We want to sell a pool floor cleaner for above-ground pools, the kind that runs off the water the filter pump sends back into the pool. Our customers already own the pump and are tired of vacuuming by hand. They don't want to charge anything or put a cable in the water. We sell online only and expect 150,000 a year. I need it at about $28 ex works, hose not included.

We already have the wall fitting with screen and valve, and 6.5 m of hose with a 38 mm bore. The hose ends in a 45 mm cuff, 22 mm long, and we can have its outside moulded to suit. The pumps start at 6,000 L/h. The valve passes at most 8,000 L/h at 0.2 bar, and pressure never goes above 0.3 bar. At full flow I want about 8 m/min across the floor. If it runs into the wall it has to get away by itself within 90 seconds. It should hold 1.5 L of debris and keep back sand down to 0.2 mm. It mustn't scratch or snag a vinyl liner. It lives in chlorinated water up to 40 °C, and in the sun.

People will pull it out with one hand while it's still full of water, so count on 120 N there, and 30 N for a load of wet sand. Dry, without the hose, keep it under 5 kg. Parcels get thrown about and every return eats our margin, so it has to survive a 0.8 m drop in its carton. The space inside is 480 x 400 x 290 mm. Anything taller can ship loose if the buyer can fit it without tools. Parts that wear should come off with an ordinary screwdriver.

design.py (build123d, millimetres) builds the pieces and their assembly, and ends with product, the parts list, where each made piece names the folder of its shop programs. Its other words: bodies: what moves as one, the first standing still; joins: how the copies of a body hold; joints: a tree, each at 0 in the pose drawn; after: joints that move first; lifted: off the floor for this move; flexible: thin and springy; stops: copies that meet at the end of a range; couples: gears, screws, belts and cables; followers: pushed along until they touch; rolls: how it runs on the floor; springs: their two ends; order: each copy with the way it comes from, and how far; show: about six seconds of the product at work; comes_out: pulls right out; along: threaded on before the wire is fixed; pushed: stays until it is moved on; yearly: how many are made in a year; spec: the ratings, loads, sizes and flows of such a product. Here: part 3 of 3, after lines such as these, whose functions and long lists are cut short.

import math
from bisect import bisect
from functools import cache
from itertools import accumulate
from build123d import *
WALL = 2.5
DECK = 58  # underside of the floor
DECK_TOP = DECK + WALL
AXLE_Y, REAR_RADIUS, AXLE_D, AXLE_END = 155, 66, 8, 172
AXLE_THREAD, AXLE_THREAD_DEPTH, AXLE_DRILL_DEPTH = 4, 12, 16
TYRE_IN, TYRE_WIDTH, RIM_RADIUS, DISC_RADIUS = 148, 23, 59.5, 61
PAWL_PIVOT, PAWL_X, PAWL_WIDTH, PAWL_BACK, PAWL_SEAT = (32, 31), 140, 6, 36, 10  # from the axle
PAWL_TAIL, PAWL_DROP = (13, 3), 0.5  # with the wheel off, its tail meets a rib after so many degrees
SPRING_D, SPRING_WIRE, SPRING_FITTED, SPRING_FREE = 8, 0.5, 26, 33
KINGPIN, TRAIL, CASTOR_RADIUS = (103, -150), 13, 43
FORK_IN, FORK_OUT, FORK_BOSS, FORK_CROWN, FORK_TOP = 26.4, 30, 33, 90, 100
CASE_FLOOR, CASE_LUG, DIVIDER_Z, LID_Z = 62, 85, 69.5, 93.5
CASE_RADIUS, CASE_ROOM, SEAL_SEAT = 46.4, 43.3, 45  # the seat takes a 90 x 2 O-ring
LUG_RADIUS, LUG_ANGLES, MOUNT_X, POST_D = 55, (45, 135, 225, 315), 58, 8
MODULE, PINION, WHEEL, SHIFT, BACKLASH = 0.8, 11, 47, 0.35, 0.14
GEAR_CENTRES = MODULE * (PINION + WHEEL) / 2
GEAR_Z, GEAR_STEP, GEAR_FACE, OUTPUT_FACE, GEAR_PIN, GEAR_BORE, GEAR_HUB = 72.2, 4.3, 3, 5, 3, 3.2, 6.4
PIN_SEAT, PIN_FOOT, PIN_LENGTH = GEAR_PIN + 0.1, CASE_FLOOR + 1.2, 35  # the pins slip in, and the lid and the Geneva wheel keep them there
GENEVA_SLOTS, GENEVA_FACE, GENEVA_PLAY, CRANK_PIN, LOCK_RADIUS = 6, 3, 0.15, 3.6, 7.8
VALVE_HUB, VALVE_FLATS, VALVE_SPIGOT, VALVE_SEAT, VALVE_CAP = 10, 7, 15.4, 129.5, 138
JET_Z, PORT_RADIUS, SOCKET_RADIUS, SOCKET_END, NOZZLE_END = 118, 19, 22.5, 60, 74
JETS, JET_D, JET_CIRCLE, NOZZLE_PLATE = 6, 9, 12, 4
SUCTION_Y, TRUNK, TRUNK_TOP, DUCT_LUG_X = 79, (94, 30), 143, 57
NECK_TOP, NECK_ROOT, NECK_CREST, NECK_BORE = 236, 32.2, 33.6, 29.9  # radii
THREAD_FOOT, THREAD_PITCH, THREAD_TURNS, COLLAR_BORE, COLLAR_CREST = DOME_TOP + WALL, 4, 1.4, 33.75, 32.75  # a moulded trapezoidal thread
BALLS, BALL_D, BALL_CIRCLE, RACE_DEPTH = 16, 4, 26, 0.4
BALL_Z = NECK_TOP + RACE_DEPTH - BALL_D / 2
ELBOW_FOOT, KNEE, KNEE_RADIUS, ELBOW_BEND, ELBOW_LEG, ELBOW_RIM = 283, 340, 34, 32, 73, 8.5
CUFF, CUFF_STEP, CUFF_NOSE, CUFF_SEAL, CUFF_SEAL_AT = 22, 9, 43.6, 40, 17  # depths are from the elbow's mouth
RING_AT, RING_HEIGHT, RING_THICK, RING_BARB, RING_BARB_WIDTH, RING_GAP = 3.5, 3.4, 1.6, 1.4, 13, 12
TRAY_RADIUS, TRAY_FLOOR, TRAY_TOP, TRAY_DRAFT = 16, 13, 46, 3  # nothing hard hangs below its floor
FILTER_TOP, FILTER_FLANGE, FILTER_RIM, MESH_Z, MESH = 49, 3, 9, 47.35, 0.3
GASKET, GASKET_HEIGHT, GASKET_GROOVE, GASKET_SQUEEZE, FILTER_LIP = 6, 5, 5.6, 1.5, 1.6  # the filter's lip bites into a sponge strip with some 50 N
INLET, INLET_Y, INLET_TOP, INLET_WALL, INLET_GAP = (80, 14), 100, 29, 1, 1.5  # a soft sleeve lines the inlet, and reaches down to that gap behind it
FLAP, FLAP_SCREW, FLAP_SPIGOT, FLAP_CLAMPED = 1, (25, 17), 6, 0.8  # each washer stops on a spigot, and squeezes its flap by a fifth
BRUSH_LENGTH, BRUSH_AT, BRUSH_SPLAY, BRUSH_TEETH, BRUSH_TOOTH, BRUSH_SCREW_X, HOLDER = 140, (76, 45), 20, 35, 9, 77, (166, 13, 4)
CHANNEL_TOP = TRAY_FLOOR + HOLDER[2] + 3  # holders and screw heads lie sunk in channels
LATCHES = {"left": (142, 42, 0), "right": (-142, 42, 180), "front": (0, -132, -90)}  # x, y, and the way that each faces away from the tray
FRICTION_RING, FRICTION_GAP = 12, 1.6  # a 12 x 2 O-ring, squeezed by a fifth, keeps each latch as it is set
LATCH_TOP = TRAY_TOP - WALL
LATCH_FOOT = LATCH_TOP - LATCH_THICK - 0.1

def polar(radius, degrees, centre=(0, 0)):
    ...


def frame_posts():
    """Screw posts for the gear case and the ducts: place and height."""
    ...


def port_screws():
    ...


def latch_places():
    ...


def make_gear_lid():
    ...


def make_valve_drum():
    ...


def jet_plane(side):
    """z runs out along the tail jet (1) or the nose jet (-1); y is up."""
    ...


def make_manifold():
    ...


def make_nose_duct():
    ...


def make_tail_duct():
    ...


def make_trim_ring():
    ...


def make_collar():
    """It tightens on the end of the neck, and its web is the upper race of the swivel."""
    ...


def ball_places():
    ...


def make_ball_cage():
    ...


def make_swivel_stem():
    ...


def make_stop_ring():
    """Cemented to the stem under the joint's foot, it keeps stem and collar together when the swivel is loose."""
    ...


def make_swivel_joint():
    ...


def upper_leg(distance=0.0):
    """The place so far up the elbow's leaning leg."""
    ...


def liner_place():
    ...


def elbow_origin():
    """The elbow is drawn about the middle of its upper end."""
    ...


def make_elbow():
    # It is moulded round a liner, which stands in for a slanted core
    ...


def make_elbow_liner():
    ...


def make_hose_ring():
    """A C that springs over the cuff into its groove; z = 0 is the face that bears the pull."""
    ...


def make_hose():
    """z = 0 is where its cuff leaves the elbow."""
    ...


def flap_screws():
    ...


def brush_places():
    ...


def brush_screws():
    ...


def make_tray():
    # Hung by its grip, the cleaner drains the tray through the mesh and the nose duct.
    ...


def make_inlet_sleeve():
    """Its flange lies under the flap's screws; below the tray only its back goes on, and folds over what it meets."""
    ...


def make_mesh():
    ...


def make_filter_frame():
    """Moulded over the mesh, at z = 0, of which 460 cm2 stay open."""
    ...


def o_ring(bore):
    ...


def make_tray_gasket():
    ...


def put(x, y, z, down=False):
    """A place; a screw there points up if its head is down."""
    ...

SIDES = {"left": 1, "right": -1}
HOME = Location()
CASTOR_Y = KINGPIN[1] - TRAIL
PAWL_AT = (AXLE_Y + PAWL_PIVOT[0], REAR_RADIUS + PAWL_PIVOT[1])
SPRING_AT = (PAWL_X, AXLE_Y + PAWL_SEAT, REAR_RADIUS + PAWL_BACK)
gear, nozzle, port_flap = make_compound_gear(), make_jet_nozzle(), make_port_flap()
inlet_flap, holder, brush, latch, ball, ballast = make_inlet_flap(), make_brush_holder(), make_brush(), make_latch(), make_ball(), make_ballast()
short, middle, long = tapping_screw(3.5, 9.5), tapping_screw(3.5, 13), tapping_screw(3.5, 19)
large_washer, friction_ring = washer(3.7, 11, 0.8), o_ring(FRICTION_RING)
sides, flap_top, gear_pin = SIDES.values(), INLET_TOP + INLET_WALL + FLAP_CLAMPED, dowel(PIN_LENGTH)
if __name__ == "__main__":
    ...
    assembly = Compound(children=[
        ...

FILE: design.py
        put(0, 0, LID_Z - 1.4) * o_ring(2 * SEAL_SEAT),  # Case seal-1
        HOME * make_gear_lid(),  # Gear lid-1
        HOME * make_valve_drum(),  # Valve drum-1
        put(0, 0, VALVE_CAP + WALL) * middle,  # Drum screw-1
        HOME * make_manifold(),  # Manifold-1
        *[put(*polar(LUG_RADIUS, angle), CASE_LUG, True) * middle for angle in LUG_ANGLES],  # Case screw
        *[Location(jet_plane(side)) * nozzle for side in sides],  # Jet nozzle
        HOME * make_tail_duct(),  # Tail duct-1
        Location((0, 0, 0), (0, 0, 180)) * make_nose_duct(),  # Nose duct-1
        *[put(0, side * SUCTION_Y, DECK_TOP) * port_flap for side in sides],  # Port flap
        *[put(*at, DECK_TOP + FLAP_CLAMPED) * large_washer for at in port_screws()],  # Port washer
        *[put(*at, DECK_TOP + FLAP_CLAMPED + 0.8) * short for at in port_screws()],  # Port screw
        *[put(*at, top + 3) * middle for at, top in frame_posts()],  # Mount screw
        HOME * make_trim_ring(),  # Trim ring-1
        HOME * make_swivel_stem(),  # Swivel stem-1
        HOME * make_ball_cage(),  # Ball cage-1
        *[put(*at, BALL_Z) * ball for at in ball_places()],  # Swivel ball
        HOME * make_collar(),  # Collar-1
        HOME * make_stop_ring(),  # Stop ring-1
        HOME * make_swivel_joint(),  # Swivel joint-1
        elbow_origin() * make_elbow(),  # Elbow-1
        liner_place() * make_elbow_liner(),  # Elbow liner-1
        upper_leg(ELBOW_LEG - RING_AT) * Rot(0, 0, 90) * make_hose_ring(),  # Hose ring-1
        upper_leg(ELBOW_LEG - CUFF_SEAL_AT) * o_ring(CUFF_SEAL),  # Hose seal-1
        upper_leg(ELBOW_LEG) * make_hose(),  # Hose-1
        put(0, 0, DECK - GASKET_HEIGHT) * make_tray_gasket(),  # Tray gasket-1
        HOME * make_tray(),  # Tray-1
        put(0, 0, MESH_Z) * make_filter_frame(),  # Filter frame-1
        put(0, 0, MESH_Z) * make_mesh(),  # Mesh-1
        put(0, INLET_Y, 0) * make_inlet_sleeve(),  # Inlet sleeve-1
        put(0, INLET_Y, INLET_TOP + INLET_WALL) * inlet_flap,  # Inlet flap-1
        *[put(x, INLET_Y + y, flap_top) * large_washer for x, y in flap_screws()],  # Flap washer

        *[put(x, INLET_Y + y, flap_top + 0.8) * short for x, y in flap_screws()],  # Flap screw
        *[place * holder for place in brush_places()],  # Brush holder
        *[place * brush for place in brush_places()],  # Brush
        *[put(*at, CHANNEL_TOP - HOLDER[2], True) * middle for at in brush_screws()],  # Brush screw
        *[Location((x, y, LATCH_TOP), (0, 0, angle)) * latch for x, y, angle in LATCHES.values()],  # Latch
        *[put(*at, LATCH_TOP + FRICTION_GAP / 2) * friction_ring for at in latch_places()],  # Friction ring
        *[put(*at, LATCH_FOOT - 0.8) * large_washer for at in latch_places()],  # Latch washer
        *[put(*at, LATCH_FOOT - 0.8, True) * middle for at in latch_places()],  # Latch screw
    ])


def made(name, material, finish, **more):
    return {name: {"folder": name.lower().replace(" ", "_"), "material": material, "finish": finish, **more}}


def thread(male, d, start, end, pitch):
    return {"male": male, "d": d, "pitch": pitch, "from": list(start), "to": list(end)}


def copies(name, count):
    return [f"{name}-{k}" for k in range(1, count + 1)]


def hinge(name, on, at, axis, **more):
    return {"name": name, "type": "hinge", "on": on, "moves": name, "at": list(at), "axis": list(axis), **more}


def step(names, way=None, travel=40, **more):
    return {"put": [names] if isinstance(names, str) else names, **({"from": list(way), "travel": travel} if way else {}), **more}


def group(name, *steps):
    return {"group": name, "steps": list(steps)}


WHITE, GREY, LIGHT_GREY, DARK_GREY, TURQUOISE, NATURAL = "#eef1f4 plastic", "#696c76 plastic", "#8b909c plastic", "#55575f plastic", "#2fc0cc plastic", "#efe9d6 plastic"
POM, STAINLESS = "acetal (POM)", "stainless steel 316"
UP, DOWN, LEFT, RIGHT, BACK, FRONT = (0, 0, 1), (0, 0, -1), (1, 0, 0), (-1, 0, 0), (0, 1, 0), (0, -1, 0)
LEANING = (0, math.sin(math.radians(ELBOW_BEND)), math.cos(math.radians(ELBOW_BEND)))
GEAR_BODIES = ["turbine", "first gear", "second gear", "third gear", "crank"]
GEAR_COPIES = ["Turbine-1", *copies("Compound gear", 3), "Output gear-1"]
CRANK_TURN = round(360 * (WHEEL / PINION) ** 4)  # degrees of the turbine for one turn of the crank
NUMBERED = [(name, side, k) for k, (name, side) in enumerate(SIDES.items(), 1)]

product = {
    "name": "Pressure-side pool floor cleaner",
    "yearly": 150000,
    "pieces": {
        **made("Frame", "ASA", GREY), **made("Top cover", "ASA", WHITE), **made("Grip", "ASA", WHITE),
        **made("Left bumper", "PP", LIGHT_GREY), **made("Right bumper", "PP", LIGHT_GREY),
        **made("Ballast", "stainless steel 304", "stainless steel"),
        **made("Rear axle", STAINLESS, "stainless steel", threads=[thread(False, AXLE_THREAD, (0, 0, side * AXLE_END), (0, 0, side * (AXLE_END - AXLE_THREAD_DEPTH)), 0.7) for side in SIDES.values()]),
        **made("Rear wheel", "ASA", WHITE), **made("Rear tyre", "TPE", DARK_GREY), **made("Hub retainer", POM, LIGHT_GREY),
        **made("Pawl", POM, NATURAL), **made("Pawl spring", "stainless spring steel 301", "stainless steel"),
        **made("Castor fork", POM, LIGHT_GREY), **made("Castor half", "ABS", WHITE), **made("Castor tread", "TPE", GREY),
        **made("Castor axle", STAINLESS, "stainless steel"), **made("Pivot pin", STAINLESS, "stainless steel"),
        **made("Gear case", "ABS", NATURAL), **made("Divider", "ABS", NATURAL), **made("Gear lid", "ABS", NATURAL),
        **made("Turbine", POM, NATURAL), **made("Compound gear", POM, NATURAL), **made("Output gear", POM, NATURAL), **made("Geneva wheel", POM, NATURAL), **made("Valve drum", POM, "black plastic"),
        **made("Manifold", "ABS", GREY),
        **made("Jet nozzle", "ABS", GREY), **made("Nose duct", "ABS", GREY), **made("Tail duct", "ABS", GREY), **made("Port flap", "silicone", "white silicone"),
        **made("Trim ring", "ASA", GREY),
        **made("Collar", POM, TURQUOISE), **made("Ball cage", "PP", NATURAL),
        **made("Swivel stem", "PVC", WHITE), **made("Stop ring", "PVC", WHITE), **made("Swivel joint", "PVC", WHITE),
        **made("Elbow", "PVC", WHITE), **made("Elbow liner", "PVC", WHITE), **made("Hose ring", "PP", WHITE, flexible=True),
        **made("Tray", "ABS", GREY), **made("Filter frame", "PP", WHITE), **made("Mesh", "fabric", "white fabric"), **made("Inlet flap", "silicone", "white silicone"),
        **made("Inlet sleeve", "TPE", DARK_GREY), **made("Brush holder", "PP", GREY), **made("Brush", "TPE", DARK_GREY), **made("Latch", POM, TURQUOISE),
        "Hose": {"bought": "corrugated pool hose 38 mm with cuff", "material": "LDPE", "finish": GREY, "flexible": True, "grams": 20},
        # All screws are A4 stainless.
        **{name: {"bought": "TAPPING 3.5x9.5", "finish": "stainless steel"} for name in ("Bumper screw", "Port screw", "Flap screw")},
        **{name: {"bought": "TAPPING 3.5x13", "finish": "stainless steel"} for name in ("Cover screw", "Case screw", "Drum screw", "Mount screw", "Brush screw", "Latch screw")},
        **{name: {"bought": "TAPPING 3.5x19", "finish": "stainless steel"} for name in ("Grip screw", "Ballast screw")},
        **{name: {"bought": "DIN 9021 washer 3.7 x 11 A4", "material": STAINLESS, "finish": "stainless steel", "grams": 0.5} for name in ("Latch washer", "Port washer", "Flap washer")},
        **{name: {"bought": "DIN6799 7", "finish": "stainless steel"} for name in ("Axle clip", "Pivot clip")},
        "Hub screw": {"bought": "ISO7045 M4x12", "finish": "stainless steel"},  # with a nylon locking patch
        **{name: {"bought": f"ISO2338 {GEAR_PIN}x{PIN_LENGTH}", "finish": "stainless steel"} for name in ("Centre pin", "Side pin")},
        "Swivel ball": {"bought": f"BALL {BALL_D}", "material": STAINLESS, "finish": "stainless steel"},
        "Friction ring": {"bought": "ORING 12x2", "material": "rubber EPDM"},
        "Case seal": {"bought": "ORING 90x2", "material": "rubber EPDM"},
        "Hose seal": {"bought": "ORING 40x2", "material": "rubber EPDM"},
        "Tray gasket": {"bought": "closed-cell EPDM sponge strip 6 x 5, joined to a ring", "material": "foam", "finish": "black foam", "grams": 5},
    },
    "bodies": {
        "frame": ["Frame-1"],
        **{f"{name} wheel": [f"Rear wheel-{k}", f"Rear tyre-{k}"] for name, side, k in NUMBERED},
        **{f"{name} castor": [f"Castor fork-{k}", f"Castor axle-{k}", f"Axle clip-{k}"] for name, side, k in NUMBERED},
        **{f"{name} castor wheel": [f"Castor half-{2 * k - 1}", f"Castor half-{2 * k}", f"Castor tread-{k}"] for name, side, k in NUMBERED},
        "pawl": ["Pawl-1"],
        **{body: [copy] for body, copy in zip(GEAR_BODIES, GEAR_COPIES)},
        "valve": ["Geneva wheel-1", "Valve drum-1", "Drum screw-1"],
        "collar": ["Collar-1"],
        # The balls and their cage run at half the stem's speed, the cuff can turn in the elbow too, and the hose bends
        "hose swivel": ["Swivel stem-1", "Ball cage-1", *copies("Swivel ball", BALLS), "Stop ring-1", "Swivel joint-1", "Elbow-1", "Elbow liner-1", "Hose ring-1", "Hose seal-1", "Hose-1"],
        # The silicone flaps bend open with the flow, here and at the suction ports, and have no joints
        "tray": ["Tray-1", "Filter frame-1", "Mesh-1", "Inlet sleeve-1", "Inlet flap-1", *copies("Flap washer", 2), *copies("Flap screw", 2), *copies("Brush holder", 2), *copies("Brush", 2), *copies("Brush screw", 4)],
        **{f"{name} latch": [f"Latch-{k}"] for k, name in enumerate(LATCHES, 1)},
    },
    "joins": [
        ["Hose ring-1", "Hose-1", "snap"], ["Hose ring-1", "Elbow liner-1", "snap"], ["Elbow-1", "Elbow liner-1", "overmould"],
        ["Swivel stem-1", "Swivel joint-1", "glue"], ["Stop ring-1", "Swivel stem-1", "glue"], ["Elbow-1", "Swivel joint-1", "glue"], ["Trim ring-1", "Top cover-1", "rests"],
        *([nozzle, "Manifold-1", "glue"] for nozzle in copies("Jet nozzle", 2)), ["Tail duct-1", "Manifold-1", "snap"], ["Nose duct-1", "Manifold-1", "snap"],
        ["Filter frame-1", "Mesh-1", "overmould"], ["Filter frame-1", "Tray-1", "snap"], ["Tray gasket-1", "Frame-1", "press"],
        *([f"Rear tyre-{k}", f"Rear wheel-{k}", "snap"] for k in (1, 2)),
        *([f"Castor tread-{(k + 1) // 2}", f"Castor half-{k}", "press"] for k in (1, 2, 3, 4)),
    ],
    "joints": [
        # The pawl lets the left wheel turn forward only
        *(hinge(f"{name} wheel", "frame", (side * TYRE_IN, AXLE_Y, REAR_RADIUS), LEFT) for name, side, k in NUMBERED),
        *(hinge(f"{name} castor", "frame", (side * KINGPIN[0], KINGPIN[1], FORK_TOP), UP) for name, side, k in NUMBERED),
        *(hinge(f"{name} castor wheel", f"{name} castor", (side * KINGPIN[0], CASTOR_Y, CASTOR_RADIUS), LEFT) for name, side, k in NUMBERED),
        hinge("pawl", "frame", (PAWL_X, *PAWL_AT), RIGHT, range=[-PAWL_DROP, 8]),  # the teeth lift it by 5 degrees at most; it has no stop at 8
        *(hinge(body, "frame", (GEAR_CENTRES * (1 - k % 2), 0, GEAR_Z + k * GEAR_STEP), DOWN) for k, body in enumerate(GEAR_BODIES)),
        hinge("valve", "frame", (0, 0, JET_Z), UP),
        {"name": "collar", "type": "screw", "on": "frame", "moves": "collar", "at": [0, 0, NECK_TOP], "axis": list(UP), "pitch": THREAD_PITCH, "range": [0, 720], "comes_out": True},
        hinge("hose swivel", "collar", (0, 0, NECK_TOP), UP),
        *(hinge(f"{name} latch", "frame", (x, y, LATCH_TOP), UP, holds_by=[f"Friction ring-{k}", f"Latch-{k}"]) for k, (name, (x, y, _)) in enumerate(LATCHES.items(), 1)),
        {"name": "tray", "type": "slide", "on": "frame", "moves": "tray", "at": [0, 0, TRAY_TOP], "axis": list(DOWN), "range": [0, 40], "comes_out": True, "lifted": True, "after": {f"{name} latch": 90 for name in LATCHES}},
    ],
    "stops": [{"joint": "pawl", "at": -PAWL_DROP, "between": ["Pawl-1", "Frame-1"]}, {"joint": "collar", "at": 0, "between": ["Collar-1", "Manifold-1"]}],
    "couples": [{"follows": GEAR_BODIES[k + 1], "drive": GEAR_BODIES[k], "ratio": -PINION / WHEEL, "between": [GEAR_COPIES[k + 1], GEAR_COPIES[k]]} for k in range(4)],
    "followers": [{"joint": "pawl", "between": ["Pawl-1", "Rear wheel-1"], "toward": -1}, {"joint": "valve", "between": ["Geneva wheel-1", "Output gear-1"], "pushed": True}],
    "springs": [{"copy": "Pawl spring-1", "from": ["pawl", list(SPRING_AT)], "to": ["frame", [*SPRING_AT[:2], SPRING_AT[2] + SPRING_FITTED]]}],
    "rolls": {"along": [0, -1, 0], "wheels": [[f"{name} {wheel}", f"{tyre}-{k}"] for wheel, tyre in (("wheel", "Rear tyre"), ("castor wheel", "Castor tread")) for name, side, k in NUMBERED]},
    # The pump's water is the only supply: there are no cables, boards or sensors, and stopping the pump stops the cleaner.
    # The regulating valve, screen and adapter sit in the pool's wall at the far end of the hose, and are left out
    "order": [
        group("mechanism",
              step("Gear case-1"), step(["Centre pin-1", "Side pin-1"], UP), step("Turbine-1", UP), step("Divider-1", UP),
              *(step(copy, UP) for copy in GEAR_COPIES[1:]), step("Geneva wheel-1", UP), step("Case seal-1", UP, 60), step("Gear lid-1", UP, 80), step("Valve drum-1", UP, 50), step("Drum screw-1", UP),
              step("Manifold-1", UP, 70), step(copies("Case screw", 4), DOWN),
              step("Jet nozzle-1", BACK, 60), step("Jet nozzle-2", FRONT, 60), step("Tail duct-1", BACK, 60), step("Nose duct-1", FRONT, 60)),
        group("cover", step("Top cover-1"), step("Grip-1", UP, 50), step(copies("Grip screw", 2), DOWN, 90)),
        *(group(f"{name} wheel", step(f"Rear wheel-{k}"), step(f"Rear tyre-{k}", (-side, 0, 0))) for name, side, k in NUMBERED),
        *(group(f"{name} castor wheel", step(f"Castor tread-{k}"), step(f"Castor half-{2 * k - 1}", LEFT), step(f"Castor half-{2 * k}", RIGHT)) for name, side, k in NUMBERED),
        group("hose", step("Hose-1"), *(step(ring, [-v for v in LEANING], 30) for ring in ("Hose ring-1", "Hose seal-1"))),
        # The elbow is moulded round its liner and the filter frame round the mesh, and neither is put on
        group("elbow", step("Elbow liner-1"), step("Elbow-1", [-v for v in LEANING], 80)),
        group("swivel", step("Swivel stem-1"), step("Ball cage-1", UP, 60), step(copies("Swivel ball", BALLS), UP, 60), step("Collar-1", UP, 60), step("Stop ring-1", UP), step("Swivel joint-1", UP), step("@elbow", UP)),
        group("filter", step("Mesh-1"), step("Filter frame-1", UP)),
        group("tray",
              step("Tray-1"), step("Inlet sleeve-1", UP), step("Inlet flap-1", UP), step(copies("Flap washer", 2), UP), step(copies("Flap screw", 2), UP),
              step(copies("Brush", 2), DOWN), step(copies("Brush holder", 2), DOWN), step(copies("Brush screw", 4), DOWN), step("@filter", UP)),
        step("Frame-1"),
        step(copies("Ballast", 2), UP, 110), step(copies("Ballast screw", 4), UP, 110), step(copies("Port flap", 2), UP, 110), step(copies("Port washer", 4), UP, 110), step(copies("Port screw", 4), UP, 110),
        step(["Left bumper-1", "Right bumper-1"], DOWN, 60), step(copies("Bumper screw", 4), DOWN, 60),
        step(copies("Castor fork", 2), DOWN, 80), step(copies("Pivot pin", 2), DOWN, 100),
        *(step(f"Pivot clip-{k}", RIGHT, 16) for k in (1, 2)),
        *(step(f"@{name} castor wheel", DOWN, 70) for name in SIDES),
        step("Castor axle-2", LEFT, 70), step("Castor axle-1", LEFT, 70), step(copies("Axle clip", 2), DOWN, 20),
        step("Pawl spring-1", DOWN, 100), step("Pawl-1", DOWN, 90), step("Pivot pin-3", LEFT, 60), step("Pivot clip-3", UP, 16),
        step("Rear axle-1", LEFT, 360),
        *(step(part, (side, 0, 0), 60) for name, side, k in NUMBERED for part in (f"@{name} wheel", f"Hub retainer-{k}", f"Hub screw-{k}")),
        step("@mechanism", UP, 110), step(copies("Mount screw", 6), UP, 160),
        step("@cover", UP, 160), step(copies("Cover screw", 8), DOWN, 150),
        step("Trim ring-1", UP), step("@swivel", UP, lead=THREAD_PITCH, at=[0, 0, NECK_TOP]), step("@hose", LEANING),
        step("Tray gasket-1", DOWN), step(copies("Friction ring", 3), DOWN), step("@tray", DOWN, 50),
        step(copies("Latch", 3), DOWN), step(copies("Latch washer", 3), DOWN), step(copies("Latch screw", 3), DOWN),
    ],
    "show": [
        {"move": {"roll": 60, "left castor": 180, "right castor": 180, "turbine": CRANK_TURN / 2}, "seconds": 0.7},
        {"move": {"roll": 480, "turbine": 2.5 * CRANK_TURN, "hose swivel": 70}, "seconds": 2.3, "steady": True},
        {"move": {"left castor": 320, "right castor": 340, "turbine": 3.5 * CRANK_TURN, "hose swivel": 250}, "seconds": 1.3},
        {"move": {"roll": 540, "left castor": 180, "right castor": 180, "turbine": 4 * CRANK_TURN, "hose swivel": 290}, "seconds": 0.7},
        {"move": {"roll": 960, "turbine": GENEVA_SLOTS * CRANK_TURN, "hose swivel": 360}, "seconds": 2.3, "steady": True},
    ],
    "spec": {
        "size": [None, 356, None],
        "grams": 4350,
        "loads": [{"on": "Grip-1", "newtons": 120, "way": list(UP)}, {"on": "Tray-1", "newtons": 30, "way": list(DOWN)}],  # lifted out full of water; a tray full of wet sand
        "flows": [
            {"of": "water", "bar": 0.3, "in": list(upper_leg(ELBOW_LEG + 70).position), "out": [JET_CIRCLE, side * (NOZZLE_END - 1), JET_Z], "open": {"valve": turned_by}, "shut": {"valve": 180 - turned_by}, "bore": JET_D - 1}
            for side, turned_by in ((1, 0), (-1, 180))
        ],
    },
}
